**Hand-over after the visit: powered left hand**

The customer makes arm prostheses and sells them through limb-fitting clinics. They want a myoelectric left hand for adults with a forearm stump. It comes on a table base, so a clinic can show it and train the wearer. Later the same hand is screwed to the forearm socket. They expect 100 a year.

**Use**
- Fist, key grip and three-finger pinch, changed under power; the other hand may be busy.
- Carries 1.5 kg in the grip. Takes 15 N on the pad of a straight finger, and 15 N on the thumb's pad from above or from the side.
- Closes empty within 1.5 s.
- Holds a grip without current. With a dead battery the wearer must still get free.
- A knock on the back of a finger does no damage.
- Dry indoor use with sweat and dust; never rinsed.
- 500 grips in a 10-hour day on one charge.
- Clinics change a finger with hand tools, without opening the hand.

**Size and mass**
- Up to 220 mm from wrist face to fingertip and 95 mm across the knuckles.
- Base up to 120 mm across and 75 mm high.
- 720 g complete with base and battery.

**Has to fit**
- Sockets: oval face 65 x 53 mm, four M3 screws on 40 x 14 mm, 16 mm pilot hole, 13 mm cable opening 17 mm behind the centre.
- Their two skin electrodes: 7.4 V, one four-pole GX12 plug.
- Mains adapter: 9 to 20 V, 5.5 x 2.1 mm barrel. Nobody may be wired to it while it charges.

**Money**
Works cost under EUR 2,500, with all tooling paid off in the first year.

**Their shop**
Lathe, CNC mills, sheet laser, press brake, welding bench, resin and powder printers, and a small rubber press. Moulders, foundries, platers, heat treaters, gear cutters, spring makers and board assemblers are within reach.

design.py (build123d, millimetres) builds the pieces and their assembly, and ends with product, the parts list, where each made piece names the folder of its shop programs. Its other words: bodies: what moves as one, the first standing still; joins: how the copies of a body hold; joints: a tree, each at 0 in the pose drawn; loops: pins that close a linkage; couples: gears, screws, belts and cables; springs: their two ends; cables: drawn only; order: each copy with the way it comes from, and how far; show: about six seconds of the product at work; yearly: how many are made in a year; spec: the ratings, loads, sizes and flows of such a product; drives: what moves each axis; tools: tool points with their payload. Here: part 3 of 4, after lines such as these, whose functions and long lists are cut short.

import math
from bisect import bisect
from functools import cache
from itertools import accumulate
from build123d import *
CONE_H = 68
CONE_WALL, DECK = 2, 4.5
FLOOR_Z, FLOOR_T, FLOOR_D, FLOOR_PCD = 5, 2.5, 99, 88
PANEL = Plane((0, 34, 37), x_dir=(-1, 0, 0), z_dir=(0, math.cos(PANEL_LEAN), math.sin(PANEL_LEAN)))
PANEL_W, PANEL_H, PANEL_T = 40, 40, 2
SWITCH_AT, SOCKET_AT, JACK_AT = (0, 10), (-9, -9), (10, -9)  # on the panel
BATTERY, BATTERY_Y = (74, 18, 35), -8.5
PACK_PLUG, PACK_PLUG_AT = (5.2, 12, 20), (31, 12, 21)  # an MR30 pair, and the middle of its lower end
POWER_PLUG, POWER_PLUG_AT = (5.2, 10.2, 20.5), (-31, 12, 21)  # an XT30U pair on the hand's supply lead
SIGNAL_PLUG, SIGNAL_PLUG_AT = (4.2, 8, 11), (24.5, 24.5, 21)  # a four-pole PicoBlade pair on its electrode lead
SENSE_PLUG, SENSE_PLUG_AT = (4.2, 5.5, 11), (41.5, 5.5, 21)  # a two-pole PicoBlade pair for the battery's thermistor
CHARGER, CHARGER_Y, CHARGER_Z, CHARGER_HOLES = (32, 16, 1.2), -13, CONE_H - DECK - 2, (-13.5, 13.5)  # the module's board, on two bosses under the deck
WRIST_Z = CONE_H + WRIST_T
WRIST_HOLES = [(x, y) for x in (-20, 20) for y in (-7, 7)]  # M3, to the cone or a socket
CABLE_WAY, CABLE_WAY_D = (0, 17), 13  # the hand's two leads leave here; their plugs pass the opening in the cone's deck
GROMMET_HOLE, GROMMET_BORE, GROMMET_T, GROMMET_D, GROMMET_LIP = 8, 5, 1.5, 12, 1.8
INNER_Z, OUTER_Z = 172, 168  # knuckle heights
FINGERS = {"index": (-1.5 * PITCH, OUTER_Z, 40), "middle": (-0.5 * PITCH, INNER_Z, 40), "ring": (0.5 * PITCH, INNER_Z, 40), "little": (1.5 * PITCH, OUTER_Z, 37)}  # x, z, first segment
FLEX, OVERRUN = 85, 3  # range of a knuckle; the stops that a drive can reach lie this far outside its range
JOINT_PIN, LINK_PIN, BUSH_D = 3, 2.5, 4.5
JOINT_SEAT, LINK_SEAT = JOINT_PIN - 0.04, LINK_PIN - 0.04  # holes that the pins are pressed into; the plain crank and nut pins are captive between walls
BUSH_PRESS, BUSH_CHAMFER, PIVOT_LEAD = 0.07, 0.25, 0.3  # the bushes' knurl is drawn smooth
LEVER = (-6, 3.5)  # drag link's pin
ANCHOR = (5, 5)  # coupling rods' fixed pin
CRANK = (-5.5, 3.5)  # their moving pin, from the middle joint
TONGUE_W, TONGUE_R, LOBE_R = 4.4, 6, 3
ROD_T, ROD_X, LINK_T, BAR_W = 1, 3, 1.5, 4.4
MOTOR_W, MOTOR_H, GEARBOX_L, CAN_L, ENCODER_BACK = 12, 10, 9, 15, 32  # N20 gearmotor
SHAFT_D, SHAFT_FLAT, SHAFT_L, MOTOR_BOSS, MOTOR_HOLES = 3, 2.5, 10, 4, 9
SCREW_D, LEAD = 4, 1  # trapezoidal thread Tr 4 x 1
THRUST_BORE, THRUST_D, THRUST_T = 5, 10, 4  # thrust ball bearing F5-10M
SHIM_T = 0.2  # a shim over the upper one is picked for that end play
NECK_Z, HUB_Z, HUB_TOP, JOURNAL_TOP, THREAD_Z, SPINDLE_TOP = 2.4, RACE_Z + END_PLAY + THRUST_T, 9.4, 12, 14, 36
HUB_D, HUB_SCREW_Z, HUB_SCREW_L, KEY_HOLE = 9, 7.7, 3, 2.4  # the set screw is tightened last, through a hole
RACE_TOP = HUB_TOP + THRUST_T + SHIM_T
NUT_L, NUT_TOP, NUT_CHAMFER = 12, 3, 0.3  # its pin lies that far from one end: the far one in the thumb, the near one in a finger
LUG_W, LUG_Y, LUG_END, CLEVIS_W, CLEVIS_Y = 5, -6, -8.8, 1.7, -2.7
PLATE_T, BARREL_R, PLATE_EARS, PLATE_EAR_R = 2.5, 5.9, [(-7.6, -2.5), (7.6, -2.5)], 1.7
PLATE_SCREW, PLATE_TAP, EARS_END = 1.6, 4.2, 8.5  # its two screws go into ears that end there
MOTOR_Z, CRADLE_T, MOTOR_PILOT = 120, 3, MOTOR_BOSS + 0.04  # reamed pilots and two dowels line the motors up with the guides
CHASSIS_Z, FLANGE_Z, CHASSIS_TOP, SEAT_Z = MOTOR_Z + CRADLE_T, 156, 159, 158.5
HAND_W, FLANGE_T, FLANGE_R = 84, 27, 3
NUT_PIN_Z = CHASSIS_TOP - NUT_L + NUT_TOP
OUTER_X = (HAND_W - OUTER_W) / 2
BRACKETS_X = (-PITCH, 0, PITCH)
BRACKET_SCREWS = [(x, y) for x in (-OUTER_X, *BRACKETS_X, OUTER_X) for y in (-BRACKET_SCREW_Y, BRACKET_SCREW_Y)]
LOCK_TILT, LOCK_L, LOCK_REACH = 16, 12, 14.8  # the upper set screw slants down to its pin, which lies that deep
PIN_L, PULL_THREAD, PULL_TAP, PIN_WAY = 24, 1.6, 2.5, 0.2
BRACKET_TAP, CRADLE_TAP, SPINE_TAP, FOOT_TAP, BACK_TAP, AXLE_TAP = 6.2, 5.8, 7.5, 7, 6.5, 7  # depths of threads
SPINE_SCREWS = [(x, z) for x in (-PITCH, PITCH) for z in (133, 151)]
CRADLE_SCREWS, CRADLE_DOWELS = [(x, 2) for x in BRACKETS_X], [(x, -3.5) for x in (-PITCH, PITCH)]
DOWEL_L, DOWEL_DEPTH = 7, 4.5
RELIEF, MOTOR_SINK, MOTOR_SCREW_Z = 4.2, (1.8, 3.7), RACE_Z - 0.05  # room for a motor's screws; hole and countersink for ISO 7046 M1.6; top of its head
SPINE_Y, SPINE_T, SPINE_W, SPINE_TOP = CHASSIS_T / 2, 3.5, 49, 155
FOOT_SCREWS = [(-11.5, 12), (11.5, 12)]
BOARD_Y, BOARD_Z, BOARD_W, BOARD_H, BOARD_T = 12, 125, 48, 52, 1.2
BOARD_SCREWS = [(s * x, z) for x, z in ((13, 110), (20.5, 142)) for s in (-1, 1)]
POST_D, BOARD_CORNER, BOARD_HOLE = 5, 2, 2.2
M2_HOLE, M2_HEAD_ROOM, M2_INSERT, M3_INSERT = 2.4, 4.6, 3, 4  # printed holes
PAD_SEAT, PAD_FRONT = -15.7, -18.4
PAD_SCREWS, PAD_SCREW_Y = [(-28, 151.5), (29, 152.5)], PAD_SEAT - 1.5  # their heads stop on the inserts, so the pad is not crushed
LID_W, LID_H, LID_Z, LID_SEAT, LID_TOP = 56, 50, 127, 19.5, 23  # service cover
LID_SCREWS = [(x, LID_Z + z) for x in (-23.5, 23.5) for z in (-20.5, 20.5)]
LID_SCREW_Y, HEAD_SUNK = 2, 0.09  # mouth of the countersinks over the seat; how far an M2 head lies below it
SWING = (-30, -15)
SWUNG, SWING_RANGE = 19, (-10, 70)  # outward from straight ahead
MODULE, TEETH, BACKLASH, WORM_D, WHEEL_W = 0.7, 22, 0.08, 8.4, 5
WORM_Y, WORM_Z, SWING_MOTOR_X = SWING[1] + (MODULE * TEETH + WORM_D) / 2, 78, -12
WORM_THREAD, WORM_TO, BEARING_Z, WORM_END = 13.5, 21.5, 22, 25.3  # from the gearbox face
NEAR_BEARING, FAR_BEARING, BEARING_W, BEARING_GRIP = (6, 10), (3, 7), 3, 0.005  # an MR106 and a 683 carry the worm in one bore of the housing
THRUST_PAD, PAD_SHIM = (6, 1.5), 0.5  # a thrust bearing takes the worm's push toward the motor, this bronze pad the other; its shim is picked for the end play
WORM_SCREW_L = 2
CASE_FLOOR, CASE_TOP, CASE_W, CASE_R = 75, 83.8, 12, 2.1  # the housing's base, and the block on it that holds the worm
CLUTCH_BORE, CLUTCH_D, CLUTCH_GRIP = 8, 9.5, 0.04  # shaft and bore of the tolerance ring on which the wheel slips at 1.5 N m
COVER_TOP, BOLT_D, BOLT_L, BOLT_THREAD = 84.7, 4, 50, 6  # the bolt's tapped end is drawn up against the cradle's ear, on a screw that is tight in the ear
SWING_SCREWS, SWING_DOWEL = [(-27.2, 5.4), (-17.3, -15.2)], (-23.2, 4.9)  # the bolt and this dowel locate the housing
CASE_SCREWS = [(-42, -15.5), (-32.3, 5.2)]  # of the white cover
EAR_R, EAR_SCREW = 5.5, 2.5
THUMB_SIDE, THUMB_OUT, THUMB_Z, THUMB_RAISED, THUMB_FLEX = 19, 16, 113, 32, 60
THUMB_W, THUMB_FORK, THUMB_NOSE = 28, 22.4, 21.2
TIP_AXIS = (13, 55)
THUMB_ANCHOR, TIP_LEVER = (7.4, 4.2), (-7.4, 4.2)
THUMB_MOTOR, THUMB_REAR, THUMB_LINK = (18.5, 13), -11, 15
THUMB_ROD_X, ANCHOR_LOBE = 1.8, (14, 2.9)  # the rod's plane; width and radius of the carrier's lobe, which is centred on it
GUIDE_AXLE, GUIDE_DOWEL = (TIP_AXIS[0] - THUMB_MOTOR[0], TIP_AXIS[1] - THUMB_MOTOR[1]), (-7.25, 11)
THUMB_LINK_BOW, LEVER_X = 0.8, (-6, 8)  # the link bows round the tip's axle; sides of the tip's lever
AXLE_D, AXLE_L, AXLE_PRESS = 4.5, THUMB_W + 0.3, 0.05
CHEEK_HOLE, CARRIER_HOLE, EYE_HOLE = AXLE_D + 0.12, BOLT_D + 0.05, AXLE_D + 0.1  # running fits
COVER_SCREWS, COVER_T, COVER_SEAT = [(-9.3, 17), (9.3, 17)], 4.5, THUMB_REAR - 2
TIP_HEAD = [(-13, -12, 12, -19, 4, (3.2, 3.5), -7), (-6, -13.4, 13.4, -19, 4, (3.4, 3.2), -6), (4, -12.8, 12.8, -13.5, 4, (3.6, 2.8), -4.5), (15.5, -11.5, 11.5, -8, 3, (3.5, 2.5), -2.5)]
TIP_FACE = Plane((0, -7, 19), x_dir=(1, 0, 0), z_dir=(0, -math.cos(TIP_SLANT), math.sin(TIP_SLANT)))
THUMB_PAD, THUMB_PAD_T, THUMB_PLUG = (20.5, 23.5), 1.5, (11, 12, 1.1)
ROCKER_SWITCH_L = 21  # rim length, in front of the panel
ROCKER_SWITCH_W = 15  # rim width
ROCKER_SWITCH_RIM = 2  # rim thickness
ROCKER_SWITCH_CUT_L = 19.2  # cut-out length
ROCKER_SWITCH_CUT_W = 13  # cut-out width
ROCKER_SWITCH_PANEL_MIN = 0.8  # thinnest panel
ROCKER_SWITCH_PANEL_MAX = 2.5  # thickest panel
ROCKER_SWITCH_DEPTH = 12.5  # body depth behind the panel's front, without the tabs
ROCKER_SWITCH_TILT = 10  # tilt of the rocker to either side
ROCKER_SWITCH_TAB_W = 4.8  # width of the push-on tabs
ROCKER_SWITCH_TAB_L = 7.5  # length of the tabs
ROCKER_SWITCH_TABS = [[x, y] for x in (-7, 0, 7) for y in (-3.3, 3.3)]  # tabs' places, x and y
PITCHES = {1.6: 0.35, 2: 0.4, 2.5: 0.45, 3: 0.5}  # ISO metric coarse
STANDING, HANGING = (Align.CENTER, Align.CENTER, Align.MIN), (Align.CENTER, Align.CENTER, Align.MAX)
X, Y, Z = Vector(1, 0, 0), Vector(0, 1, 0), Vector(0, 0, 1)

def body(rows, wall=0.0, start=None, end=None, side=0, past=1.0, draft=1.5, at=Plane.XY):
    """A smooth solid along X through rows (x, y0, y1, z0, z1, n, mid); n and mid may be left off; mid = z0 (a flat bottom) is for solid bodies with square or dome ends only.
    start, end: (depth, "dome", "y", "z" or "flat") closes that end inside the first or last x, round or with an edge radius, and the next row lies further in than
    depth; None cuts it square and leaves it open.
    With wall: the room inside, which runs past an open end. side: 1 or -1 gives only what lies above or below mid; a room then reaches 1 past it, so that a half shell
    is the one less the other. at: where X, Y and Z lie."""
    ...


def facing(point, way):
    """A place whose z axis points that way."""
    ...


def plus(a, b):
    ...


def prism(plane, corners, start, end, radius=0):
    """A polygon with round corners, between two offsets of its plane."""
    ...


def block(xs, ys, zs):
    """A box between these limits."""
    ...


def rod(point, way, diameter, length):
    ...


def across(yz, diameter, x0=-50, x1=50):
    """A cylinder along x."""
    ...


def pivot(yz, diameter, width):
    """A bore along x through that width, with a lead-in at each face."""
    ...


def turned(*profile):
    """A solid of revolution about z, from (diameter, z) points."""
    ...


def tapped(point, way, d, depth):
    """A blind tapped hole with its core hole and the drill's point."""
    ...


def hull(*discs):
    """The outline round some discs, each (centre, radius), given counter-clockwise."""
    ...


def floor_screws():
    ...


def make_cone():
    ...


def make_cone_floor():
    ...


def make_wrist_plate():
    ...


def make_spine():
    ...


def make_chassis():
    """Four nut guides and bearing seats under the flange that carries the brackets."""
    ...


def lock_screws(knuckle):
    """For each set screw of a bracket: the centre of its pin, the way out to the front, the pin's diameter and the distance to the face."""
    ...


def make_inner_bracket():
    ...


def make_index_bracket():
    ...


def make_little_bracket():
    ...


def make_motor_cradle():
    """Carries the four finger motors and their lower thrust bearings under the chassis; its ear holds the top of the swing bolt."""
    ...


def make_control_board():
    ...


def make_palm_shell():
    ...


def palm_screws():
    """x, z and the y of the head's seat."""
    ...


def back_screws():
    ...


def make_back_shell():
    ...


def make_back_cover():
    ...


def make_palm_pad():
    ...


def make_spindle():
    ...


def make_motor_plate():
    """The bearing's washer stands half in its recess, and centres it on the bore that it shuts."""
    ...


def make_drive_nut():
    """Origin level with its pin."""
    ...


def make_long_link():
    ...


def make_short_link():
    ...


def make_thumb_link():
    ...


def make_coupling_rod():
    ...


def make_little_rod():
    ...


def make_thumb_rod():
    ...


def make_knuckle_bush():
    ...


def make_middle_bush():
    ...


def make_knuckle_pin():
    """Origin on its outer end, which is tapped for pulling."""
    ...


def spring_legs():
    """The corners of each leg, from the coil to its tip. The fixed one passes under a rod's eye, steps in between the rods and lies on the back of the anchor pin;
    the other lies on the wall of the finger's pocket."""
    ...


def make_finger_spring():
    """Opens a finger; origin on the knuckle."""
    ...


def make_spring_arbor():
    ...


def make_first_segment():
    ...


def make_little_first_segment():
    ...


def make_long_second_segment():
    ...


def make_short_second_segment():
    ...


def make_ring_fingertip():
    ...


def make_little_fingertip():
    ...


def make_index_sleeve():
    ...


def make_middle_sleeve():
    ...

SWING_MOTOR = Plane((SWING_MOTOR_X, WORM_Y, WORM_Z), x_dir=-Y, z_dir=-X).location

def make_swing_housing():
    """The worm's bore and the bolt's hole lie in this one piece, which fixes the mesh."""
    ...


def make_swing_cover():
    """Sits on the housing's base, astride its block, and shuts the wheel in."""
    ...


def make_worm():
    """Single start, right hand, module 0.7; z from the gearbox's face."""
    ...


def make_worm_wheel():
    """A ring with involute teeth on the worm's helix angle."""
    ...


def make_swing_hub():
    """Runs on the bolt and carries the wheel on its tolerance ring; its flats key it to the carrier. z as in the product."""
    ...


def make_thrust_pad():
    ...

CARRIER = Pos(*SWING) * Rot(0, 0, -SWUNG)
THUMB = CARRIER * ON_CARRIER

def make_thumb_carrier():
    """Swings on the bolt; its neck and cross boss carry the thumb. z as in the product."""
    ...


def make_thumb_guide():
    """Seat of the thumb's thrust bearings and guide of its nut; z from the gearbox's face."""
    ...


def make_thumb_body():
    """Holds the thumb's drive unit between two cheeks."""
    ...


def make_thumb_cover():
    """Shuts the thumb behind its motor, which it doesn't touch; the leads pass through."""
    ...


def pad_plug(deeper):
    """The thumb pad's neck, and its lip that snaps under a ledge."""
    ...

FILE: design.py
def make_thumb_tip():
    """Origin on its axis."""
    along = Plane(TIP_FACE.origin, x_dir=TIP_FACE.y_dir, z_dir=TIP_FACE.z_dir)
    with BuildPart() as cheeks:
        with BuildSketch(Plane.YZ):
            add(hull(((0, 0), 8.5), ((-1, 10), 6), ((-6, 8), 4)))
        extrude(amount=THUMB_W / 2, both=True)
        fillet(cheeks.edges().filter_by(Axis.X, reverse=True), 1.2)
    with BuildPart() as tip:
        add(body(TIP_HEAD, end=(7, "dome"), draft=0, at=along))
        add(cheeks.part)
        split(bisect_by=TIP_FACE, keep=Keep.BOTTOM)
        with BuildSketch(Plane.YZ):  # room for the body's nose
            Circle(8.7)
            Polygon((-20, -20), (20, -20), (20, 5), (5, 6.5), (-6, 7), (-20, 6), align=None)
        extrude(amount=THUMB_NOSE / 2 + 0.3, both=True, mode=Mode.SUBTRACT)
        with BuildSketch(Plane.YZ.offset(LEVER_X[0])):  # lever
            add(hull((TIP_LEVER, LOBE_R), ((-6.5, 10), 3.5)))
        extrude(amount=LEVER_X[1] - LEVER_X[0], dir=X)
        add(prism(Plane.YZ, [(-20, -5), (-2, -5), (-4.5, 7), (-9, 7.4), (-20, 5)], -1, THUMB_ROD_X + 1), mode=Mode.SUBTRACT)
        add([pivot((0, 0), CHEEK_HOLE, THUMB_W), across(TIP_LEVER, LINK_SEAT)], mode=Mode.SUBTRACT)
        add(pad_plug(0.2).moved(TIP_FACE.location), mode=Mode.SUBTRACT)
    return tip.part


def make_thumb_pad():
    with BuildPart() as pad:
        with BuildSketch() as outline:
            Rectangle(*THUMB_PAD)
            chamfer(outline.vertices(), 4.5)
            fillet(outline.vertices(), 4)
        extrude(amount=THUMB_PAD_T)
        fillet(pad.faces().sort_by(Axis.Z)[-1].edges(), 0.8)
        add(pad_plug(0))
    return pad.part


def make_thumb_axle():
    with BuildPart() as axle:
        Cylinder((AXLE_D + AXLE_PRESS) / 2, AXLE_L)
        chamfer(axle.edges().filter_by(GeomType.CIRCLE), BUSH_CHAMFER)
        add([tapped(Z * s * AXLE_L / 2, -Z * s, 3, AXLE_TAP) for s in (-1, 1)], mode=Mode.SUBTRACT)
    return axle.part


# ---------------------------------------------------------------- Bought parts

def shank(d, length, top=0):
    return [(d, top), (d, 0.12 * d - length), (0.76 * d, -length), (0, -length)]


def with_recess(profile, top, depth, key=0, cross=0):
    """A turned screw with a hexagon socket or a cross recess."""
    with BuildPart() as screw:
        add(turned(*profile))
        with BuildSketch(Plane.XY.offset(top)):
            if key:
                RegularPolygon(key / 2, 6, major_radius=False)
            else:
                Rectangle(cross, 0.5)
                Rectangle(0.5, cross)
        extrude(amount=-depth, mode=Mode.SUBTRACT)
    return screw.part


def make_cap_screw(d, length):  # ISO 4762
    head, key = {1.6: (3, 1.5), 2.5: (4.5, 2), 3: (5.5, 2.5)}[d]
    return with_recess([(0, d), (head - 0.15 * d, d), (head, 0.9 * d), (head, 0), *shank(d, length)], d, 0.55 * d, key=key)


def make_sunk_screw(d, length):  # ISO 10642
    return with_recess([(0, 0), (2.24 * d, 0), *shank(d, length, -0.62 * d)], 0, 0.44 * d, key={2.5: 1.5, 3: 2}[d])


def make_cross_sunk_screw(d, length):  # ISO 7046
    head, high = {1.6: (3, 1), 2: (3.8, 1.2)}[d]
    return with_recess([(0, 0), (head, 0), (head, (head - d) / 2 - high), *shank(d, length, -high)], 0, 0.4 * d, cross=1.1 * d)


def make_pan_screw(d, length):  # ISO 7045
    high = {2: 1.6, 2.5: 2.1}[d]
    return with_recess([(0, high), (1.2 * d, high), (1.75 * d, 0.78 * high), (2 * d, 0.44 * high), (2 * d, 0), *shank(d, length)], high, 0.45 * d, cross=1.1 * d)


def make_pivot_screw():  # ISO 7380, M3 x 6
    return with_recess([(0, 1.65), (2.6, 1.65), (4.2, 1.2), (5.2, 0.66), (5.7, 0.25), (5.7, 0), *shank(3, 6)], 1.65, 1, key=2)


def make_set_screw(d, length):  # ISO 4026
    return with_recess([(0, 0), *shank(d, length)], 0, min(0.39 * length, 2), key={2: 0.9, 3: 1.5}[d])


def make_swing_bolt():  # flanged pivot pin with a tapped end
    socket = [(EAR_SCREW, -BOLT_L), (EAR_SCREW, BOLT_THREAD - BOLT_L), (0, BOLT_THREAD + 1 - BOLT_L)]
    return with_recess([(0, 1.8), (6.6, 1.8), (7, 1.6), (7, 0), (BOLT_D - 0.02, 0), (BOLT_D - 0.02, 0.2 - BOLT_L), (BOLT_D - 0.3, -BOLT_L), *socket], 1.8, 1.5, key=2)


def make_hex_nut(d, flats, height):
    with BuildPart() as nut:
        with BuildSketch():
            RegularPolygon(flats / 2, 6, major_radius=False)
            Circle(d / 2, mode=Mode.SUBTRACT)
        extrude(amount=height)
        add(turned((0, 0), (flats, 0), (1.2 * flats, 0.07 * flats), (1.2 * flats, height - 0.07 * flats), (flats, height), (0, height)), mode=Mode.INTERSECT)
    return nut.part


def make_dowel(d, length):  # ISO 8734
    return turned((0, 0), (0.8 * d, 0), (d, 0.1 * d), (d, length - 0.1 * d), (0.8 * d, length), (0, length))


def make_knurled_pin(d, length):
    """A hinge pin for plastics; the straight knurl on the end that enters last is drawn as a band."""
    band = d + 0.05
    return turned((0, 0), (0.8 * d, 0), (d, 0.1 * d), (d, length - 3), (band, length - 2.7), (band, length - 0.1 * d), (0.8 * d, length), (0, length))


def make_ring(bore, outer, low, high):
    """Inserts, shims and bearing rings."""
    return turned((bore, low), (outer, low), (outer, high), (bore, high))


def make_thrust_race():
    """The shaft's washer of the F5-10M, with the ring of caged balls."""
    top, balls = THRUST_T - 1, (THRUST_BORE + THRUST_D) / 2
    cage = [(0.7, 1), (1.4, 1.5), (2.1, 1.5), (2.1, top - 0.5), (1.4, top - 0.5), (0.7, top)]
    return turned((THRUST_BORE, 0), (THRUST_D - 0.2, 0), (THRUST_D - 0.2, 1), *[(balls + d, z) for d, z in cage], *[(balls - d, z) for d, z in cage[::-1]], (THRUST_BORE, 1))


def make_gearmotor(encoder):
    end = -GEARBOX_L - CAN_L
    with BuildPart() as motor:
        Box(MOTOR_W, MOTOR_H, 1.5, align=HANGING)  # gear plates
        with Locations((0, 0, 1 - GEARBOX_L)):
            Box(MOTOR_W, MOTOR_H, 1, align=HANGING)
        with Locations(*[(s * (MOTOR_W / 2 - 1.1), s * (1.1 - MOTOR_H / 2), -0.5) for s in (1, -1)]):
            Cylinder(1, GEARBOX_L - 1, align=HANGING)  # posts
        with Locations((-1.8, -1.8, 0.8 - GEARBOX_L)):
            Cylinder(2.9, 2.4, align=STANDING)  # a middle gear
        Cylinder(MOTOR_BOSS / 2, 0.8, align=STANDING)
        Cylinder(SHAFT_D / 2 + 0.03, 4, mode=Mode.SUBTRACT)
        with GridLocations(MOTOR_HOLES, 0, 2, 1):
            Cylinder(1.6 / 2, 4, mode=Mode.SUBTRACT)
        with BuildSketch(Plane.XY.offset(-GEARBOX_L)) as can:
            Circle(MOTOR_W / 2)
            Rectangle(MOTOR_W + 1, MOTOR_H, mode=Mode.INTERSECT)
        extrude(amount=-CAN_L)
        with Locations((0, 0, end)):
            Cylinder(2.5, 1, align=HANGING)  # rear bearing
            with GridLocations(8, 0, 2, 1):
                Box(0.4, 1.8, 3, align=HANGING)  # terminals
        if encoder:
            extrude(can.sketch.moved(Pos(0, 0, -CAN_L - 2)), amount=-1)  # Hall sensor board
            add(rod((0, 0, end - 2), -Z, 1, 4))
            with Locations((0, 0, -ENCODER_BACK)):
                Cylinder(3.8, 3, align=STANDING)  # magnet
    return motor.part


def make_gearmotor_shaft():
    with BuildPart() as shaft:
        add(rod((0, 0, -4.5), Z, SHAFT_D, SHAFT_L + 4.5))
        add(block((-2, 2), (SHAFT_FLAT - SHAFT_D / 2, 3), (1, SHAFT_L)), mode=Mode.SUBTRACT)
        add(rod((0, 0, -4.5), Z, 7, 2.8))  # last gear
    return shaft.part


def make_battery():
    with BuildPart() as pack:
        Box(*BATTERY, align=STANDING)
        fillet(pack.edges(), 2.5)
    return pack.part


def make_plug_pair(size):
    """Plug and socket of a lead, mated."""
    with BuildPart() as pair:
        Box(*size, align=STANDING)
        chamfer(pair.edges().filter_by(Axis.Z).group_by(Axis.Y)[0], size[0] / 4)
    return pair.part


def make_charger():
    with BuildPart() as module:
        Box(*CHARGER, align=HANGING)
        with Locations(*[(x, 0) for x in CHARGER_HOLES]):
            Hole(BOARD_HOLE / 2)
        with Locations((-4, -1, -CHARGER[2])):
            Box(7, 7, 4, align=HANGING)  # coil
        with Locations((5, -1, -CHARGER[2])):
            Box(4, 4, 1, align=HANGING)  # controller
    return module.part


def make_grommet():
    """z from the top of the wrist plate."""
    with BuildPart() as grommet:
        with Locations((0, 0, 0), (0, 0, -GROMMET_T - GROMMET_LIP)):
            Cylinder(GROMMET_D / 2, GROMMET_LIP, align=STANDING)
        fillet(grommet.edges().filter_by(GeomType.CIRCLE), 0.7)
        Cylinder(GROMMET_HOLE / 2, GROMMET_T, align=HANGING)
        Hole(GROMMET_BORE / 2)
    return grommet.part


def make_rocker_switch_housing():
    with BuildPart() as housing:
        with Locations((0, 0, ROCKER_SWITCH_RIM / 2)):
            Box(ROCKER_SWITCH_L, ROCKER_SWITCH_W, ROCKER_SWITCH_RIM)
        fillet(housing.edges().filter_by(Axis.Z), 1)
        chamfer(housing.faces().sort_by(Axis.Z)[-1].edges(), 0.5)
        with Locations((0, 0, -ROCKER_SWITCH_DEPTH / 2)):
            Box(ROCKER_SWITCH_CUT_L - 0.3, ROCKER_SWITCH_CUT_W - 0.3, ROCKER_SWITCH_DEPTH)
        with BuildSketch(Plane.XZ):  # snap wedges at both ends; their slopes take every panel thickness
            end = ROCKER_SWITCH_CUT_L / 2 - 0.2
            Polygon((end, -ROCKER_SWITCH_PANEL_MIN), (end + 0.75, -ROCKER_SWITCH_PANEL_MAX - 0.4), (end, -ROCKER_SWITCH_DEPTH * 0.65), align=None)
            mirror(about=Plane.YZ)
        extrude(amount=ROCKER_SWITCH_CUT_W * 0.22, both=True)
        with Locations((0, 0, -2.5 - ROCKER_SWITCH_L / 10)):  # well for the rocker
            Box(ROCKER_SWITCH_CUT_L - 2.3, ROCKER_SWITCH_CUT_W - 1.7, ROCKER_SWITCH_L, align=(Align.CENTER, Align.CENTER, Align.MIN), mode=Mode.SUBTRACT)
        with Locations(Location((0, 0, ROCKER_SWITCH_RIM / 2), (90, 0, 0))):
            Cylinder(0.65, ROCKER_SWITCH_CUT_W - 0.8, mode=Mode.SUBTRACT)  # the rocker's pivots snap in here
        with Locations(*[(x, y, -ROCKER_SWITCH_DEPTH - ROCKER_SWITCH_TAB_L / 2) for x, y in ROCKER_SWITCH_TABS]):
            Box(0.8, ROCKER_SWITCH_TAB_W, ROCKER_SWITCH_TAB_L)
        with Locations(*[Location((x, y, -ROCKER_SWITCH_DEPTH - ROCKER_SWITCH_TAB_L * 0.6), (0, 90, 0)) for x, y in ROCKER_SWITCH_TABS]):
            Cylinder(ROCKER_SWITCH_TAB_W / 7, 2, mode=Mode.SUBTRACT)
    return housing.part


def make_rocker_switch_rocker():
    r, slope = ROCKER_SWITCH_CUT_L / 2 - 1.3, math.tan(math.radians(ROCKER_SWITCH_TILT))
    top = ROCKER_SWITCH_RIM / 2 + 0.3  # height of the V's bottom above the pivot
    with BuildPart() as level:
        with BuildSketch(Plane.XZ):
            Circle(r)
            Polygon((0, top), (r, top + r * slope), (r, -2), (-r, -2), (-r, top + r * slope), align=None, mode=Mode.INTERSECT)
        extrude(amount=ROCKER_SWITCH_CUT_W / 2 - 1, both=True)
        with Locations(Location((0, 0, 0), (90, 0, 0))):
            Cylinder(0.6, ROCKER_SWITCH_CUT_W - 0.9)
        with BuildSketch(Plane(Location((0.55 * r, 0, top + 0.55 * r * slope), (0, -ROCKER_SWITCH_TILT, 0)))):
            Rectangle(r * 0.4, 0.6)  # I: on
        extrude(amount=-0.2, mode=Mode.SUBTRACT)
        with BuildSketch(Plane(Location((-0.55 * r, 0, top + 0.55 * r * slope), (0, ROCKER_SWITCH_TILT, 0)))):
            Circle(r * 0.2)  # O: off
            Circle(r * 0.2 - 0.5, mode=Mode.SUBTRACT)
        extrude(amount=-0.2, mode=Mode.SUBTRACT)
    with BuildPart() as rocker:  # drawn off, its O end pressed
        with Locations(Location((0, 0, ROCKER_SWITCH_RIM / 2), (0, -ROCKER_SWITCH_TILT, 0))):
            add(level.part)
    return rocker.part


def make_electrode_socket():  # GX12, four poles
    with BuildPart() as socket:
        add(turned((0, -6.5), (12, -6.5), (12, -2), (15, -2), (15, 0), (12, 0), (12, 9.1), (11.2, 9.5), (9.6, 9.5), (9.6, 1), (0, 1)))
        with PolarLocations(2.7, 4, start_angle=45):
            with Locations((0, 0, -10)):
                Cylinder(0.5, 17.5, align=STANDING)
    return socket.part


def make_charging_jack():  # 5.5 x 2.1 barrel
    return turned((0, -13), (6.5, -13), (6.5, -8), (8, -8), (8, 0), (10, 0), (10, 2), (5.7, 2), (5.7, -7), (2, -7), (2, 0.5), (0, 0.5))


# ---------------------------------------------------------------- Places

def sideways(x, y, z):
    """For pins and bushes along x."""
    return facing((x, y, z), X)


def flat_on(x, start, end=None):
    """A flat link in the plane at x, from one pin toward the other."""
    way = Vector(0, end[0] - start[0], end[1] - start[1]) if end else Y
    return Plane((x, *start), x_dir=way, z_dir=X).location


KNUCKLE = {name: Pos(x, 0, z) for name, (x, z, _) in FINGERS.items()}
MIDDLE = {name: Pos(x, 0, z + length) for name, (x, z, length) in FINGERS.items()}
TIP = THUMB * Pos(0, *TIP_AXIS)
THUMB_PIN = plus(TIP_AXIS, TIP_LEVER)
THUMB_LUG = (THUMB_MOTOR[0] + LUG_Y, THUMB_PIN[1] - math.sqrt(THUMB_LINK ** 2 - (THUMB_MOTOR[0] + LUG_Y - THUMB_PIN[0]) ** 2))
DRIVES = [Pos(x, 0, MOTOR_Z) * Rot(0, 0, 90) for x, _, _ in FINGERS.values()] + [THUMB * Pos(0, *THUMB_MOTOR)]
SPINDLES = [Pos(x, 0, MOTOR_Z) for x, _, _ in FINGERS.values()] + DRIVES[4:]  # their set screws face the key holes
RACES = [*[place * Pos(0, 0, HUB_TOP) for place in SPINDLES], *[place * facing((0, 0, HUB_Z), -Z) for place in SPINDLES], SWING_MOTOR * facing((0, 0, HUB_Z), -Z)]
PLATES = [DRIVES[4], SWING_MOTOR]
NUTS = [Pos(x, 0, NUT_PIN_Z) * Rot(0, 180, 0) for x, _, _ in FINGERS.values()] + [THUMB * Pos(0, THUMB_MOTOR[0], THUMB_LUG[1])]
BRACKET_PLACES = [(-OUTER_X, OUTER_Z), *[(x, INNER_Z) for x in BRACKETS_X], (OUTER_X, OUTER_Z)]
PIN_ENDS = [(x, z) for x, (_, z, _) in zip((-HAND_W / 2, -PIN_L, PIN_L, HAND_W / 2), FINGERS.values())]  # outer ends of each finger's two pins
BOARD = Plane((0, BOARD_Y, BOARD_Z), x_dir=-X, z_dir=Y).location
SWITCH, SOCKET, JACK = (PANEL.location * Pos(*at) for at in (SWITCH_AT, SOCKET_AT, JACK_AT))


def drag_link(name):
    x, z, _ = FINGERS[name]
    return flat_on(x - LINK_T / 2, (LUG_Y, NUT_PIN_Z), plus((0, z), LEVER))


def rods(*names):
    return [KNUCKLE[name] * flat_on(s * ROD_X - ROD_T / 2, (0, 0)) for name in names for s in (-1, 1)]


if __name__ == "__main__":
    inner_bracket, first, long_second, short_second = make_inner_bracket(), make_first_segment(), make_long_second_segment(), make_short_second_segment()
    spindle, drive_nut, long_link, short_link, coupling_rod, little_rod = make_spindle(), make_drive_nut(), make_long_link(), make_short_link(), make_coupling_rod(), make_little_rod()
    knuckle_bush, middle_bush, axle = make_knuckle_bush(), make_middle_bush(), make_thumb_axle()
    gearmotor, shaft = make_gearmotor(True), make_gearmotor_shaft()
    shaft_washer, housing_washer, shim = make_thrust_race(), make_ring(THRUST_BORE + 0.2, THRUST_D, THRUST_T - 1, THRUST_T), make_ring(THRUST_BORE, THRUST_D, 0, SHIM_T)
    knuckle_pin, spring, arbor = make_knuckle_pin(), make_finger_spring(), make_spring_arbor()
    long_pin, short_pin, nut_pin = (make_dowel(LINK_PIN, length) for length in (PIN_L, DOWEL_L, LUG_W))
    middle_pin, lever_pin, tip_pin = make_knurled_pin(JOINT_PIN, 14), make_knurled_pin(LINK_PIN, 10), make_knurled_pin(LINK_PIN, LEVER_X[1] - LEVER_X[0])
    hub_screw, lock_screw, pivot_screw = make_set_screw(2, HUB_SCREW_L), make_set_screw(3, LOCK_L), make_pivot_screw()
    motor_screw, swing_screw, cap_screw, jack_nut = make_cross_sunk_screw(1.6, 3), make_cap_screw(2.5, 6), make_cap_screw(3, 8), make_hex_nut(8, 10, 2)
    bracket_screw, frame_screw, floor_screw = make_sunk_screw(2.5, 8), make_sunk_screw(3, 10), make_sunk_screw(3, 8)
    cover_screw, short_screw, shell_screw = make_cross_sunk_screw(2, 5), make_pan_screw(2, 6), make_pan_screw(2, 8)
    motor_plate, plate_screw, case_screw = make_motor_plate(), make_cap_screw(PLATE_SCREW, 6), make_cross_sunk_screw(2, 12)
    small_insert, floor_insert = make_ring(2, M2_INSERT, -3, 0), make_ring(3, M3_INSERT, -4, 0)
    assembly = Compound(children=[
        Location() * make_cone(),  # Cone-1

        Pos(0, 0, FLOOR_Z) * make_cone_floor(),  # Cone floor-1
        *[facing(at + Z * (FLOOR_Z + FLOOR_T), -Z) * floor_insert for at in floor_screws()],  # Floor insert
        *[facing(at + Z * (FLOOR_Z + 0.05), -Z) * floor_screw for at in floor_screws()],  # Floor screw
        Pos(0, BATTERY_Y, FLOOR_Z + FLOOR_T) * make_battery(),  # Battery-1
        SWITCH * make_rocker_switch_housing(),  # Main switch-1
        SWITCH * make_rocker_switch_rocker(),  # Switch rocker-1
        SOCKET * Pos(0, 0, -PANEL_T) * make_electrode_socket(),  # Electrode socket-1
        SOCKET * make_hex_nut(12, 14, 2),  # Socket nut-1
        JACK * make_charging_jack(),  # Charging jack-1
        JACK * Pos(0, 0, -PANEL_T - 2) * jack_nut,  # Jack nut-1
        Pos(*PACK_PLUG_AT) * make_plug_pair(PACK_PLUG),  # Battery plug-1
        Pos(*POWER_PLUG_AT) * make_plug_pair(POWER_PLUG),  # Power plug-1
        Pos(*SIGNAL_PLUG_AT) * make_plug_pair(SIGNAL_PLUG),  # Signal plug-1
        Pos(*SENSE_PLUG_AT) * make_plug_pair(SENSE_PLUG),  # Thermistor plug-1
        Pos(0, CHARGER_Y, CHARGER_Z) * make_charger(),  # Charger-1
        Pos(*CABLE_WAY, WRIST_Z) * make_grommet(),  # Wrist grommet-1
        Pos(0, 0, CONE_H) * make_wrist_plate(),  # Wrist plate-1
        *[facing((*at, CONE_H - DECK), -Z) * cap_screw for at in WRIST_HOLES],  # Wrist screw
        Location() * make_spine(),  # Spine-1
        *[facing((*at, CONE_H + 0.05), -Z) * frame_screw for at in FOOT_SCREWS],  # Frame screw
        *[facing((x, SPINE_Y + SPINE_T - 0.05, z), Y) * frame_screw for x, z in SPINE_SCREWS],  # Frame screw
        Location() * make_chassis(),  # Chassis-1
        Pos(-OUTER_X, 0, SEAT_Z) * make_index_bracket(),  # Index bracket-1
        *[Pos(x, 0, SEAT_Z) * inner_bracket for x in BRACKETS_X],  # Inner bracket
        Pos(OUTER_X, 0, SEAT_Z) * make_little_bracket(),  # Little bracket-1
        *[facing((*at, FLANGE_Z + 0.05), -Z) * bracket_screw for at in BRACKET_SCREWS],  # Bracket screw
        *[Pos(x, 0, SEAT_Z) * facing(pin + out * (d / 2 + LOCK_L), out) * lock_screw for x, z in BRACKET_PLACES for pin, out, d, _ in lock_screws(z)],  # Lock screw
        Location() * make_motor_cradle(),  # Motor cradle-1
        *[facing((*at, MOTOR_Z), -Z) * cap_screw for at in CRADLE_SCREWS],  # Cradle screw
        *[facing((*at, CHASSIS_Z + DOWEL_DEPTH), -Z) * short_pin for at in CRADLE_DOWELS],  # Cradle dowel
        *[place * gearmotor for place in DRIVES[:4]],  # Gearmotor
        *[place * shaft for place in SPINDLES[:4]],  # Gearmotor shaft
        SWING_MOTOR * gearmotor,  # Swing motor-1
        SWING_MOTOR * shaft,  # Swing motor shaft-1
        DRIVES[4] * make_gearmotor(False),  # Thumb motor-1
        DRIVES[4] * shaft,  # Thumb motor shaft-1
        *[place * Pos(s * MOTOR_HOLES / 2, 0, MOTOR_SCREW_Z) * motor_screw for place in (*DRIVES, SWING_MOTOR) for s in (-1, 1)],  # Motor screw
        *[place * motor_plate for place in PLATES],  # Motor plate
        *[place * facing((*at, 0), -Z) * plate_screw for place in PLATES for at in PLATE_EARS],  # Plate screw
        DRIVES[4] * make_thumb_guide(),  # Thumb guide-1
        DRIVES[4] * sideways(-PIN_L / 2, *GUIDE_DOWEL) * make_knurled_pin(LINK_PIN, PIN_L),  # Guide pin-1
        *[place * spindle for place in SPINDLES],  # Spindle
        *[place * facing((0, SHAFT_FLAT - SHAFT_D / 2 + HUB_SCREW_L, HUB_SCREW_Z), Y) * hub_screw for place in SPINDLES],  # Hub screw
        SWING_MOTOR * facing((0, SHAFT_FLAT - SHAFT_D / 2 + WORM_SCREW_L, HUB_SCREW_Z), Y) * make_set_screw(2, WORM_SCREW_L),  # Worm screw-1
        *[place * shaft_washer for place in RACES],  # Thrust race
        *[place * housing_washer for place in RACES],  # Thrust seat
        *[place * Pos(0, 0, RACE_TOP - SHIM_T) * shim for place in SPINDLES],  # Thrust shim
        *[place * drive_nut for place in NUTS],  # Drive nut
        *[place * sideways(-LUG_W / 2, LUG_Y, 0) * nut_pin for place in NUTS],  # Nut pin
        *[drag_link(name) * short_link for name in ("index", "little")],  # Short link
        *[drag_link(name) * long_link for name in ("middle", "ring")],  # Long link
        *[KNUCKLE[name] * first for name in ("index", "middle", "ring")],  # First segment
        KNUCKLE["little"] * make_little_first_segment(),  # Little first segment-1
        *[MIDDLE[name] * short_second for name in ("index", "little")],  # Short second segment
        *[MIDDLE[name] * long_second for name in ("middle", "ring")],  # Long second segment
        *[place * coupling_rod for place in rods("index", "middle", "ring")],  # Coupling rod
        *[place * little_rod for place in rods("little")],  # Little rod
        *[place * sideways(0, 0, 0) * knuckle_bush for place in KNUCKLE.values()],  # Knuckle bush
        *[place * sideways(0, 0, 0) * middle_bush for place in MIDDLE.values()],  # Middle bush
        *[place * spring for place in KNUCKLE.values()],  # Finger spring
        *[place * sideways(0, 0, 0) * arbor for place in KNUCKLE.values()],  # Spring arbor
        *[facing((x, 0, z), -X * x) * knuckle_pin for x, z in PIN_ENDS],  # Knuckle pin
        *[facing((x, *plus((0, z), ANCHOR)), -X * x) * long_pin for x, z in PIN_ENDS],  # Anchor pin
        *[place * sideways(-7, 0, 0) * middle_pin for place in MIDDLE.values()],  # Middle pin
        *[place * sideways(-DOWEL_L / 2, *CRANK) * short_pin for place in MIDDLE.values()],  # Crank pin
        *[place * sideways(-5, *LEVER) * lever_pin for place in KNUCKLE.values()],  # Lever pin
        TIP * sideways(LEVER_X[0], *TIP_LEVER) * tip_pin,  # Tip pin-1
        THUMB * facing((THUMB_ROD_X + ANCHOR_LOBE[0] / 2, *THUMB_ANCHOR), -X) * tip_pin,  # Tip pin-2
        KNUCKLE["index"] * make_index_sleeve(),  # Index sleeve-1
        KNUCKLE["middle"] * make_middle_sleeve(),  # Middle sleeve-1
        MIDDLE["ring"] * make_ring_fingertip(),  # Ring fingertip-1
        MIDDLE["little"] * make_little_fingertip(),  # Little fingertip-1
        Location() * make_swing_housing(),  # Swing housing-1
        Location() * make_swing_cover(),  # Swing cover-1
        *[Pos(*at, CASE_FLOOR) * swing_screw for at in SWING_SCREWS],  # Swing screw
        Pos(*SWING_DOWEL, CONE_H) * short_pin,  # Swing dowel-1
        *[Pos(*at, COVER_TOP - HEAD_SUNK) * case_screw for at in CASE_SCREWS],  # Case screw
        SWING_MOTOR * make_worm(),  # Worm-1
        SWING_MOTOR * Pos(0, 0, WORM_END) * make_thrust_pad(),  # Thrust pad-1
        SWING_MOTOR * Pos(0, 0, WORM_END + THRUST_PAD[1]) * make_ring(3, THRUST_PAD[0], 0, PAD_SHIM),  # Pad shim-1
        SWING_MOTOR * Pos(0, 0, HUB_TOP) * make_ring(NEAR_BEARING[0], 7.4, 0, BEARING_W),  # Collar bearing inner-1
        SWING_MOTOR * Pos(0, 0, HUB_TOP) * make_ring(7.7, NEAR_BEARING[1], 0, BEARING_W),  # Collar bearing outer-1
        SWING_MOTOR * Pos(0, 0, BEARING_Z) * make_ring(FAR_BEARING[0], 4.3, 0, BEARING_W),  # Worm bearing inner-1
        SWING_MOTOR * Pos(0, 0, BEARING_Z) * make_ring(4.6, FAR_BEARING[1], 0, BEARING_W),  # Worm bearing outer-1
        CARRIER * Pos(0, 0, WORM_Z) * make_worm_wheel(),  # Worm wheel-1
        CARRIER * Pos(0, 0, WORM_Z) * make_ring(CLUTCH_BORE - CLUTCH_GRIP, CLUTCH_D + CLUTCH_GRIP, -WHEEL_W / 2, WHEEL_W / 2),  # Clutch ring-1
        CARRIER * make_swing_hub(),  # Swing hub-1
        facing((*SWING, MOTOR_Z - BOLT_L), -Z) * make_swing_bolt(),  # Swing bolt-1
        Pos(*SWING, CHASSIS_Z) * make_pan_screw(EAR_SCREW, 8),  # Ear screw-1
        CARRIER * make_thumb_carrier(),  # Thumb carrier-1
        THUMB * make_thumb_body(),  # Thumb body-1
        THUMB * make_thumb_cover(),  # Thumb cover-1
        TIP * make_thumb_tip(),  # Thumb tip-1
        TIP * TIP_FACE.location * make_thumb_pad(),  # Thumb pad-1
        THUMB * flat_on(-LINK_T / 2, THUMB_LUG, THUMB_PIN) * make_thumb_link(),  # Thumb link-1
        THUMB * flat_on(THUMB_ROD_X - LINK_T / 2, (0, 0)) * make_thumb_rod(),  # Thumb rod-1
        *[place * sideways(0, 0, 0) * axle for place in (THUMB, TIP)],  # Thumb axle
        *[place * facing(X * s * AXLE_L / 2, X * s) * pivot_screw for place in (THUMB, TIP) for s in (-1, 1)],  # Pivot screw
        BOARD * make_control_board(),  # Control board-1
        Location() * make_palm_shell(),  # Palm shell-1
        Location() * make_back_shell(),  # Back shell-1
        Pos(0, LID_SEAT, LID_Z) * make_back_cover(),  # Back cover-1
        Location() * make_palm_pad(),  # Palm pad-1
        *[facing((x, CHARGER_Y, CHARGER_Z), -Z) * small_insert for x in CHARGER_HOLES],  # Insert
        *[facing((x, PAD_SEAT, z), -Y) * small_insert for x, z in PAD_SCREWS],  # Insert
        *[facing((x, LID_SEAT, z), Y) * small_insert for x, z in LID_SCREWS],  # Insert
        *[THUMB * facing((*at, THUMB_REAR), -Z) * small_insert for at in COVER_SCREWS],  # Insert
        *[facing((x, BOARD_Y + BOARD_T, z), Y) * short_screw for x, z in BOARD_SCREWS],  # Short screw
        *[facing((x, y, z), -Y) * short_screw for x, z, y in palm_screws()[:2]],  # Short screw
        *[THUMB * facing((*at, COVER_SEAT), -Z) * short_screw for at in COVER_SCREWS],  # Short screw
        *[facing((x, CHARGER_Y, CHARGER_Z - CHARGER[2]), -Z) * short_screw for x in CHARGER_HOLES],  # Short screw
        *[facing((x, y, z), Y * y) * shell_screw for x, z, y in palm_screws()[2:] + back_screws()],  # Shell screw
        *[facing((x, PAD_SCREW_Y + HEAD_SUNK, z), -Y) * cover_screw for x, z in PAD_SCREWS],  # Cover screw
        *[facing((x, LID_SEAT + LID_SCREW_Y - HEAD_SUNK, z), Y) * cover_screw for x, z in LID_SCREWS],  # Cover screw
    ])


# ---------------------------------------------------------------- Product

def made(folder, material, finish, **more):
    return {"folder": folder, "material": material, "finish": finish, **more}


def thread(male, d, start, end, pitch=None):
    return {"male": male, "d": d, "pitch": pitch or PITCHES[d], "from": list(start), "to": list(end)}


def copies(name, *numbers):
    return [f"{name}-{n}" for n in numbers]


def spot(place, *point):
    """A point of a placed piece, in the product."""
    return [round(v, 3) for v in (place * Pos(*point)).position]


def way(place, *direction):
    return [round(v, 5) for v in (place * Pos(*direction)).position - place.position]


BLACK, GREY, SKIN, ALLOY, STEEL = "#1b1b1d plastic", "#a9adb0 rubber", "#e3b08c rubber", "aluminium 6061-T6", "stainless spring steel 301"
MOTOR = "micro metal gear motor N20, high power, 6 V, 75:1, 410 rpm, stall 0.127 N m at 1.6 A"
MOTOR_THREADS = [thread(False, 1.6, (s * MOTOR_HOLES / 2, 0, 0), (s * MOTOR_HOLES / 2, 0, -1.5)) for s in (-1, 1)]
THRUST = "miniature thrust ball bearing F5-10M, 5 x 10 x 4, stainless, 830 N static"
MR106 = "miniature ball bearing MR106ZZ, 6 x 10 x 3, stainless, 170 N static"
ROCKER = "rectangular rocker switch 21 x 15, cut-out 19.2 x 13, 2-pole changeover, 10 A"
GX12 = "GX aviation connector, 12 mm panel socket, 4 pins, 125 V, 5 A"

PIECES = {
    "Cone": made("cone", "PA12", BLACK),
    "Cone floor": made("cone_floor", "PA12", BLACK),
    "Wrist plate": made("wrist_plate", ALLOY, "black anodised"),
    "Spine": made("spine", "aluminium 7075-T6", "aluminium"),
    "Chassis": made("chassis", ALLOY, "clear anodised aluminium"),
    "Index bracket": made("index_bracket", ALLOY, "aluminium"),
    "Inner bracket": made("inner_bracket", ALLOY, "aluminium"),
    "Little bracket": made("little_bracket", ALLOY, "aluminium"),
    "Motor cradle": made("motor_cradle", "aluminium 7075-T6", "black anodised"),
    "Spindle": made("spindle", "stainless steel 303", "stainless steel", threads=[thread(True, SCREW_D, (0, 0, THREAD_Z), (0, 0, SPINDLE_TOP), LEAD)]),
    "Drive nut": made("drive_nut", "phosphor bronze", "bronze", threads=[thread(False, SCREW_D, (0, 0, NUT_TOP - NUT_L), (0, 0, NUT_TOP), LEAD)]),
    "Short link": made("short_link", "phosphor bronze", "blackened bronze"),  # both links are cut from hard-rolled sheet
    "Long link": made("long_link", "phosphor bronze", "blackened bronze"),
    "Thumb link": made("thumb_link", STEEL, "stainless steel"),
    "Coupling rod": made("coupling_rod", STEEL, "stainless steel"),
    "Little rod": made("little_rod", STEEL, "stainless steel"),
    "Thumb rod": made("thumb_rod", STEEL, "stainless steel"),
    "First segment": made("first_segment", "PA12", BLACK),
    "Little first segment": made("little_first_segment", "PA12", BLACK),
    "Short second segment": made("short_second_segment", "PA12", BLACK),
    "Long second segment": made("long_second_segment", "PA12", BLACK),
    "Knuckle bush": made("knuckle_bush", "phosphor bronze", "bronze"),
    "Middle bush": made("middle_bush", "phosphor bronze", "bronze"),
    "Knuckle pin": made("knuckle_pin", "stainless steel 420", "stainless steel"),
    "Finger spring": made("finger_spring", "spring steel", "zinc steel"),  # music wire, EN 10270-1 DH
    "Spring arbor": made("spring_arbor", "phosphor bronze", "bronze"),
    "Motor plate": made("motor_plate", "aluminium 7075-T6", "aluminium"),
    "Thumb guide": made("thumb_guide", "aluminium 7075-T6", "black anodised"),
    "Index sleeve": made("index_sleeve", "silicone", SKIN),  # both sleeves are soft, Shore A 20
    "Middle sleeve": made("middle_sleeve", "silicone", SKIN),
    "Ring fingertip": made("ring_fingertip", "silicone", GREY),
    "Little fingertip": made("little_fingertip", "silicone", GREY),
    "Swing housing": made("swing_housing", ALLOY, "black anodised"),
    "Swing cover": made("swing_cover", "PA12", "white plastic"),
    "Worm": made("worm", "stainless steel 303", "stainless steel"),
    "Worm wheel": made("worm_wheel", "phosphor bronze", "bronze"),
    "Swing hub": made("swing_hub", "phosphor bronze", "bronze"),
    "Thrust pad": made("thrust_pad", "phosphor bronze", "bronze"),
    "Thumb carrier": made("thumb_carrier", "PA12", BLACK),
    "Thumb body": made("thumb_body", "PA12", BLACK),
    "Thumb cover": made("thumb_cover", "PA12", BLACK),
    "Thumb tip": made("thumb_tip", "PA12", BLACK),
    "Thumb pad": made("thumb_pad", "silicone", "#bcc0c3 rubber"),
    "Thumb axle": made("thumb_axle", "stainless steel 303", "stainless steel"),
    "Control board": made("control_board", "FR4", "green"),
    "Palm shell": made("palm_shell", "PA12", BLACK),
    "Back shell": made("back_shell", "PA12", BLACK),
    "Back cover": made("back_cover", "PA12", BLACK),
    "Palm pad": made("palm_pad", "silicone", GREY),
    "Gearmotor": {"bought": MOTOR + ", encoder", "material": "steel", "finish": "zinc steel", "grams": 10.5, "threads": MOTOR_THREADS},
    "Gearmotor shaft": {"bought": MOTOR + ", encoder", "material": "steel", "finish": "steel", "grams": 1.5},
    "Swing motor": {"bought": MOTOR + ", encoder", "material": "steel", "finish": "zinc steel", "grams": 10.5, "threads": MOTOR_THREADS},
    "Swing motor shaft": {"bought": MOTOR + ", encoder", "material": "steel", "finish": "steel", "grams": 1.5},
    "Thumb motor": {"bought": MOTOR, "material": "steel", "finish": "zinc steel", "grams": 8.5, "threads": MOTOR_THREADS},
    "Thumb motor shaft": {"bought": MOTOR, "material": "steel", "finish": "steel", "grams": 1.5},
    "Thrust race": {"bought": THRUST, "material": "stainless steel", "finish": "stainless steel", "grams": 0.8},
    "Thrust seat": {"bought": THRUST, "material": "stainless steel", "finish": "stainless steel", "grams": 0.45},
    "Thrust shim": {"bought": "shim ring 5 x 10 x 0.2, stainless, DIN 988", "material": "stainless steel", "finish": "stainless steel", "grams": 0.09},
    "Pad shim": {"bought": "shim ring 3 x 6 x 0.5, stainless, DIN 988", "material": "stainless steel", "finish": "stainless steel", "grams": 0.08},
    "Collar bearing inner": {"bought": MR106, "material": "stainless steel", "finish": "stainless steel", "grams": 0.3},
    "Collar bearing outer": {"bought": MR106, "material": "stainless steel", "finish": "stainless steel", "grams": 0.4},
    "Clutch ring": {"bought": "tolerance ring for shaft 8 and bore 9.5, 5 wide, stainless, slips at 1.5 N m", "material": "stainless steel", "finish": "stainless steel",
                    "grams": 0.25},  # its waves are drawn smooth
    "Worm bearing inner": {"bought": "BEARING 683"},
    "Worm bearing outer": {"bought": "BEARING 683"},
    "Swing bolt": {"bought": "flanged pivot pin 4 x 50 with hexagon socket, end tapped M2.5, stainless", "material": "stainless steel", "finish": "stainless steel",
                   "grams": 5.2, "threads": [thread(False, EAR_SCREW, (0, 0, -BOLT_L), (0, 0, BOLT_THREAD - BOLT_L))]},
    "Battery": {"bought": "lithium polymer pack 2S, 7.4 V, 2200 mAh, high-rate cells, 10 A, with protection board, balancer, and thermistor insulated from the cells on two leads of its own",
                "material": "lithium polymer", "finish": "blue plastic", "grams": 100},
    "Battery plug": {"bought": "MR30 plug and socket, 3 poles, keyed, 15 A", "material": "pa66", "finish": "yellow plastic", "grams": 2.5},
    "Charger": {"bought": "lithium charger module 2S, 8.4 V 1 A from 9 to 20 V, with thermistor input, fuse and diode against wrong polarity", "material": "FR4", "finish": "green", "grams": 3},
    "Power plug": {"bought": "XT30U plug and socket, 2 poles, keyed, 15 A", "material": "pa66", "finish": "yellow plastic", "grams": 1.8},
    "Signal plug": {"bought": "PicoBlade plug and socket, wire to wire, 4 poles, keyed, 1 A", "material": "pa66", "finish": "beige plastic", "grams": 0.3},
    "Thermistor plug": {"bought": "PicoBlade plug and socket, wire to wire, 2 poles, keyed, 1 A", "material": "pa66", "finish": "beige plastic", "grams": 0.2},
    "Wrist grommet": {"bought": "rubber grommet for hole 8, bore 5, panel 1.5", "material": "rubber", "finish": "black rubber", "grams": 0.4},
    "Main switch": {"bought": ROCKER, "material": "pa66", "finish": "black plastic", "grams": 4},
    "Switch rocker": {"bought": ROCKER, "material": "pa66", "finish": "black plastic", "grams": 1},
    "Electrode socket": {"bought": GX12, "material": "zinc alloy", "finish": "nickel", "grams": 6.2, "threads": [thread(True, 12, (0, 0, 0), (0, 0, 9.5), 1)]},
    "Socket nut": {"bought": "panel nut M12 x 1, 14 across flats", "material": "brass", "finish": "nickel", "grams": 1, "threads": [thread(False, 12, (0, 0, 0), (0, 0, 2), 1)]},
    "Charging jack": {"bought": "JACK 5.5x2.1"},
    "Jack nut": {"bought": "panel nut M8 x 1, 10 across flats", "material": "brass", "finish": "nickel", "grams": 0.6, "threads": [thread(False, 8, (0, 0, 0), (0, 0, 2), 1)]},
    **{name: {"bought": f"{kind} {d:g} x {length:g}, hardened stainless steel", "material": "stainless steel", "finish": "stainless steel", "grams": round(0.0061 * d * d * length, 2)}
       for kind, sizes in {"knurled hinge pin": {"Middle pin": (JOINT_PIN, 14), "Lever pin": (LINK_PIN, 10), "Tip pin": (LINK_PIN, LEVER_X[1] - LEVER_X[0]), "Guide pin": (LINK_PIN, PIN_L)},
                           "dowel pin": {"Anchor pin": (LINK_PIN, PIN_L), "Crank pin": (LINK_PIN, DOWEL_L), "Cradle dowel": (LINK_PIN, DOWEL_L), "Swing dowel": (LINK_PIN, DOWEL_L),
                                         "Nut pin": (LINK_PIN, LUG_W)}}.items() for name, (d, length) in sizes.items()},
    "Motor screw": {"bought": "countersunk cross-recessed screw ISO 7046, M1.6 x 3", "material": "stainless steel", "finish": "stainless steel", "grams": 0.06,
                    "threads": [thread(True, 1.6, (0, 0, -1), (0, 0, -3))]},
    **{name: {"bought": f"countersunk cross-recessed screw ISO 7046, M2 x {length}", "material": "steel", "finish": "zinc steel", "grams": grams,
              "threads": [thread(True, 2, (0, 0, -1.2), (0, 0, -length))]} for name, length, grams in (("Cover screw", 5, 0.15), ("Case screw", 12, 0.3))},
    **{name: {"bought": size, "finish": "brass" if "INSERT" in size else "stainless steel"} for name, size in {
        "Floor insert": "INSERT M3x4", "Insert": "INSERT M2x3", "Floor screw": "ISO10642 M3x8", "Wrist screw": "ISO4762 M3x8", "Frame screw": "ISO10642 M3x10", "Bracket screw": "ISO10642 M2.5x8",
        "Lock screw": "ISO4026 M3x12", "Hub screw": "ISO4026 M2x3", "Worm screw": "ISO4026 M2x2", "Cradle screw": "ISO4762 M3x8", "Plate screw": "ISO4762 M1.6x6", "Ear screw": "ISO7045 M2.5x8",
        "Swing screw": "ISO4762 M2.5x6", "Pivot screw": "ISO7380 M3x6", "Short screw": "ISO7045 M2x6", "Shell screw": "ISO7045 M2x8"}.items()},
}

ALONG_X, UP, DOWN, FRONT, BACK, LEFT = [1, 0, 0], [0, 0, 1], [0, 0, -1], [0, -1, 0], [0, 1, 0], [-1, 0, 0]
NUT_TRAVEL, THUMB_NUT_TRAVEL, PAYLOAD = 9.1, 8.53, 1.5
# N m at a quarter of stall and at the drivers' current limit (0.82 of stall), after the friction of thread, nut guide and worm and a finger's spring. They hold for the open hand,
# where a load has its longest arm; a finger's lever gives 1.16 times that in mid stroke and 0.6 times in the fist. Its pad gives 10 N straight, 18 N bent and 12 N shut, the thumb's 23 N in the pinch.
# Speeds are those of the idle motor on 6 V where the stroke is slowest: a finger shuts in 1.35 s, the thumb in 1.25 s
FINGER_DRIVE, THUMB_DRIVE, SWING_DRIVE = ({"rated": rated, "peak": peak, "speed": speed} for rated, peak, speed in ((0.41, 1.38, 55), (0.4, 1.3, 42), (0.25, 0.84, 110)))
# For each finger: first segment, second segment, cover, drag link, coupling rods
FINGER_PIECES = {
    "index": ("First segment-1", "Short second segment-1", "Index sleeve-1", "Short link-1", copies("Coupling rod", 1, 2)),
    "middle": ("First segment-2", "Long second segment-1", "Middle sleeve-1", "Long link-1", copies("Coupling rod", 3, 4)),
    "ring": ("First segment-3", "Long second segment-2", "Ring fingertip-1", "Long link-2", copies("Coupling rod", 5, 6)),
    "little": ("Little first segment-1", "Short second segment-2", "Little fingertip-1", "Short link-2", copies("Little rod", 1, 2))}


def hinge(name, on, moves, at, axis, **more):
    return {"name": name, "type": "hinge", "on": on, "moves": moves, "at": at, "axis": axis, **more}


def put(names, direction=None, travel=20):
    return {"put": names if isinstance(names, list) else [names], **({"from": direction, "travel": travel} if direction else {})}


def group(name, *steps):
    return {"group": name, "steps": list(steps)}


def race(n):
    return [f"Thrust race-{n}", f"Thrust seat-{n}"]


def screw_drive(name, on, n, shaft, link, link_pin, pulls, travel):
    """Spindle, nut and drag link of drive n, on that body."""
    place, nut = DRIVES[n - 1], NUTS[n - 1]
    bodies.update({f"{name} spindle": [f"Spindle-{n}", shaft, f"Hub screw-{n}", *copies("Thrust race", n, n + 5)],
                   f"{name} nut": [f"Drive nut-{n}", f"Nut pin-{n}"], f"{name} link": [link]})
    joins.append([f"Nut pin-{n}", f"Drive nut-{n}", "press"])
    joints.extend([{"name": f"{name} nut", "type": "slide", "on": on, "moves": f"{name} nut", "at": spot(nut, 0, 0, 0), "axis": way(place, 0, 0, -1), "range": [0, travel]},
                   hinge(f"{name} link", f"{name} nut", f"{name} link", spot(nut, 0, LUG_Y, 0), way(nut, 1, 0, 0)),
                   hinge(f"{name} spindle", on, f"{name} spindle", spot(place, 0, 0, 0), way(place, 0, 0, 1))])
    loops.append({"between": [f"{name} link", pulls], "at": link_pin, "axis": way(nut, 1, 0, 0)})
    couples.append({"follows": f"{name} spindle", "drive": f"{name} nut", "ratio": 360 / LEAD, "between": [f"Spindle-{n}", f"Drive nut-{n}"]})


bodies, joins, joints, loops, couples, drives, springs, finger_groups = {"frame": ["Cone-1"]}, [], [], [], [], [], [], []

for n, (name, (first_piece, second_piece, cover, link, coupling)) in enumerate(FINGER_PIECES.items(), 1):
    knuckle, middle, sleeved = KNUCKLE[name], MIDDLE[name], "sleeve" in cover
    bodies.update({f"{name} first": [first_piece, f"Knuckle bush-{n}", f"Spring arbor-{n}", f"Lever pin-{n}", f"Middle pin-{n}"],
                   f"{name} second": [second_piece, f"Middle bush-{n}", f"Crank pin-{n}"], f"{name} rods": coupling})
    bodies[f"{name} first" if sleeved else f"{name} second"].append(cover)
    joins += [[f"{small}-{n}", first_piece, "press"] for small in ("Knuckle bush", "Lever pin", "Middle pin")] + [[f"{small}-{n}", second_piece,
                                        "press"] for small in ("Middle bush", "Crank pin")]
    joins += [[cover, second_piece, "snap"]] + [[cover, first_piece, "press"]] * sleeved  # a sleeve's mouth is stretched on
    joints += [hinge(name, "frame", f"{name} first", spot(knuckle, 0, 0, 0), ALONG_X, range=[0, FLEX]),
               hinge(f"{name} middle joint", f"{name} first", f"{name} second", spot(middle, 0, 0, 0), ALONG_X, **({"flexes": cover} if sleeved else {})),
               hinge(f"{name} rods", "frame", f"{name} rods", spot(knuckle, 0, *ANCHOR), ALONG_X)]
    loops.append({"between": [f"{name} rods", f"{name} second"], "at": spot(middle, 0, *CRANK), "axis": ALONG_X})
    screw_drive(name, "frame", n, f"Gearmotor shaft-{n}", link, spot(knuckle, 0, *LEVER), f"{name} first", NUT_TRAVEL)
    drives.append({"joint": name, "by": [f"Gearmotor-{n}", f"Gearmotor shaft-{n}"], **FINGER_DRIVE})
    ends = [spot(knuckle, *leg[-1]) for leg in spring_legs()]
    springs.append({"copy": f"Finger spring-{n}", "from": ["frame", ends[0]], "to": [f"{name} first", ends[1]]})
    finger_groups += [
        group(f"{name} tip", put(second_piece), put([f"Middle bush-{n}", f"Crank pin-{n}"], ALONG_X, 10), put(coupling[0], LEFT, 5), put(coupling[1], ALONG_X, 5)),
        group(f"{name} pull", put(f"Drive nut-{n}"), put(link, UP, 10), put(f"Nut pin-{n}", ALONG_X, 8)),
        group(f"{name} spring", put(f"Spring arbor-{n}"), put(f"Finger spring-{n}", ALONG_X, 8)),
        group(f"{name} finger", put(first_piece), put(f"@{name} spring", BACK, 15), put(f"Knuckle bush-{n}", ALONG_X, 15),
              put(f"@{name} tip", [0, -11, FINGERS[name][2] - 20], 60), put(f"Middle pin-{n}", ALONG_X), put(f"@{name} pull", FRONT, 15), put(f"Lever pin-{n}", ALONG_X, 15))]

THUMB_X, THUMB_OUTWARD, THUMB_REARWARD = way(THUMB, 1, 0, 0), way(THUMB, 0, 0, 1), way(THUMB, 0, 0, -1)
bodies.update({
    "worm": ["Worm-1", "Swing motor shaft-1", "Worm screw-1", "Thrust race-11", "Worm bearing inner-1", "Collar bearing inner-1"],
    "thumb carrier": ["Thumb carrier-1", "Swing hub-1", "Clutch ring-1", "Worm wheel-1", "Thumb axle-1", "Tip pin-2", *copies("Pivot screw", 1, 2)],
    "thumb": ["Thumb body-1", "Thumb cover-1", "Thumb motor-1", *copies("Thrust seat", 5, 10), "Thrust shim-5", "Thumb axle-2", *copies("Pivot screw", 3, 4),
              *copies("Insert", 9, 10), *copies("Short screw", 7, 8), "Thumb guide-1", "Guide pin-1", "Motor plate-1", *copies("Motor screw", 9, 10), *copies("Plate screw", 1, 2)],
    "thumb tip": ["Thumb tip-1", "Thumb pad-1", "Tip pin-1"], "thumb rod": ["Thumb rod-1"], "rocker": ["Switch rocker-1"]})
joints += [hinge("thumb swing", "frame", "thumb carrier", spot(CARRIER, 0, 0, 100), DOWN, range=list(SWING_RANGE)),
           hinge("worm", "frame", "worm", spot(SWING_MOTOR, 0, 0, 0), LEFT),
           hinge("thumb", "thumb carrier", "thumb", spot(THUMB, 0, 0, 0), THUMB_X, range=[0, THUMB_FLEX]),
           hinge("thumb tip joint", "thumb", "thumb tip", spot(TIP, 0, 0, 0), THUMB_X),
           hinge("thumb rod", "thumb carrier", "thumb rod", spot(THUMB, THUMB_ROD_X, *THUMB_ANCHOR), THUMB_X),
           hinge("main switch", "frame", "rocker", spot(SWITCH, 0, 0, 1), way(SWITCH, 0, 1, 0), range=[0, 20], holds_by=["Switch rocker-1", "Main switch-1"])]
loops.append({"between": ["thumb rod", "thumb tip"], "at": spot(TIP, THUMB_ROD_X, *TIP_LEVER), "axis": THUMB_X})
screw_drive("thumb", "thumb", 5, "Thumb motor shaft-1", "Thumb link-1", spot(TIP, 0, *TIP_LEVER), "thumb tip", THUMB_NUT_TRAVEL)
couples.append({"follows": "worm", "drive": "thumb swing", "ratio": TEETH, "between": ["Worm-1", "Worm wheel-1"]})
drives += [{"joint": "thumb", "by": ["Thumb motor-1", "Thumb motor shaft-1"], **THUMB_DRIVE}, {"joint": "thumb swing", "by": ["Swing motor-1", "Swing motor shaft-1"], **SWING_DRIVE}]
INSERTS = {"Palm shell-1": copies("Insert", 3, 4), "Back shell-1": copies("Insert", 5, 6, 7, 8), "Thumb body-1": copies("Insert", 9, 10),
           "Cone-1": copies("Floor insert", 1, 2, 3, 4) + copies("Insert", 1, 2)}
joins += [[insert, host, "press"] for host, inserts in INSERTS.items() for insert in inserts]  # knurled, and set with heat
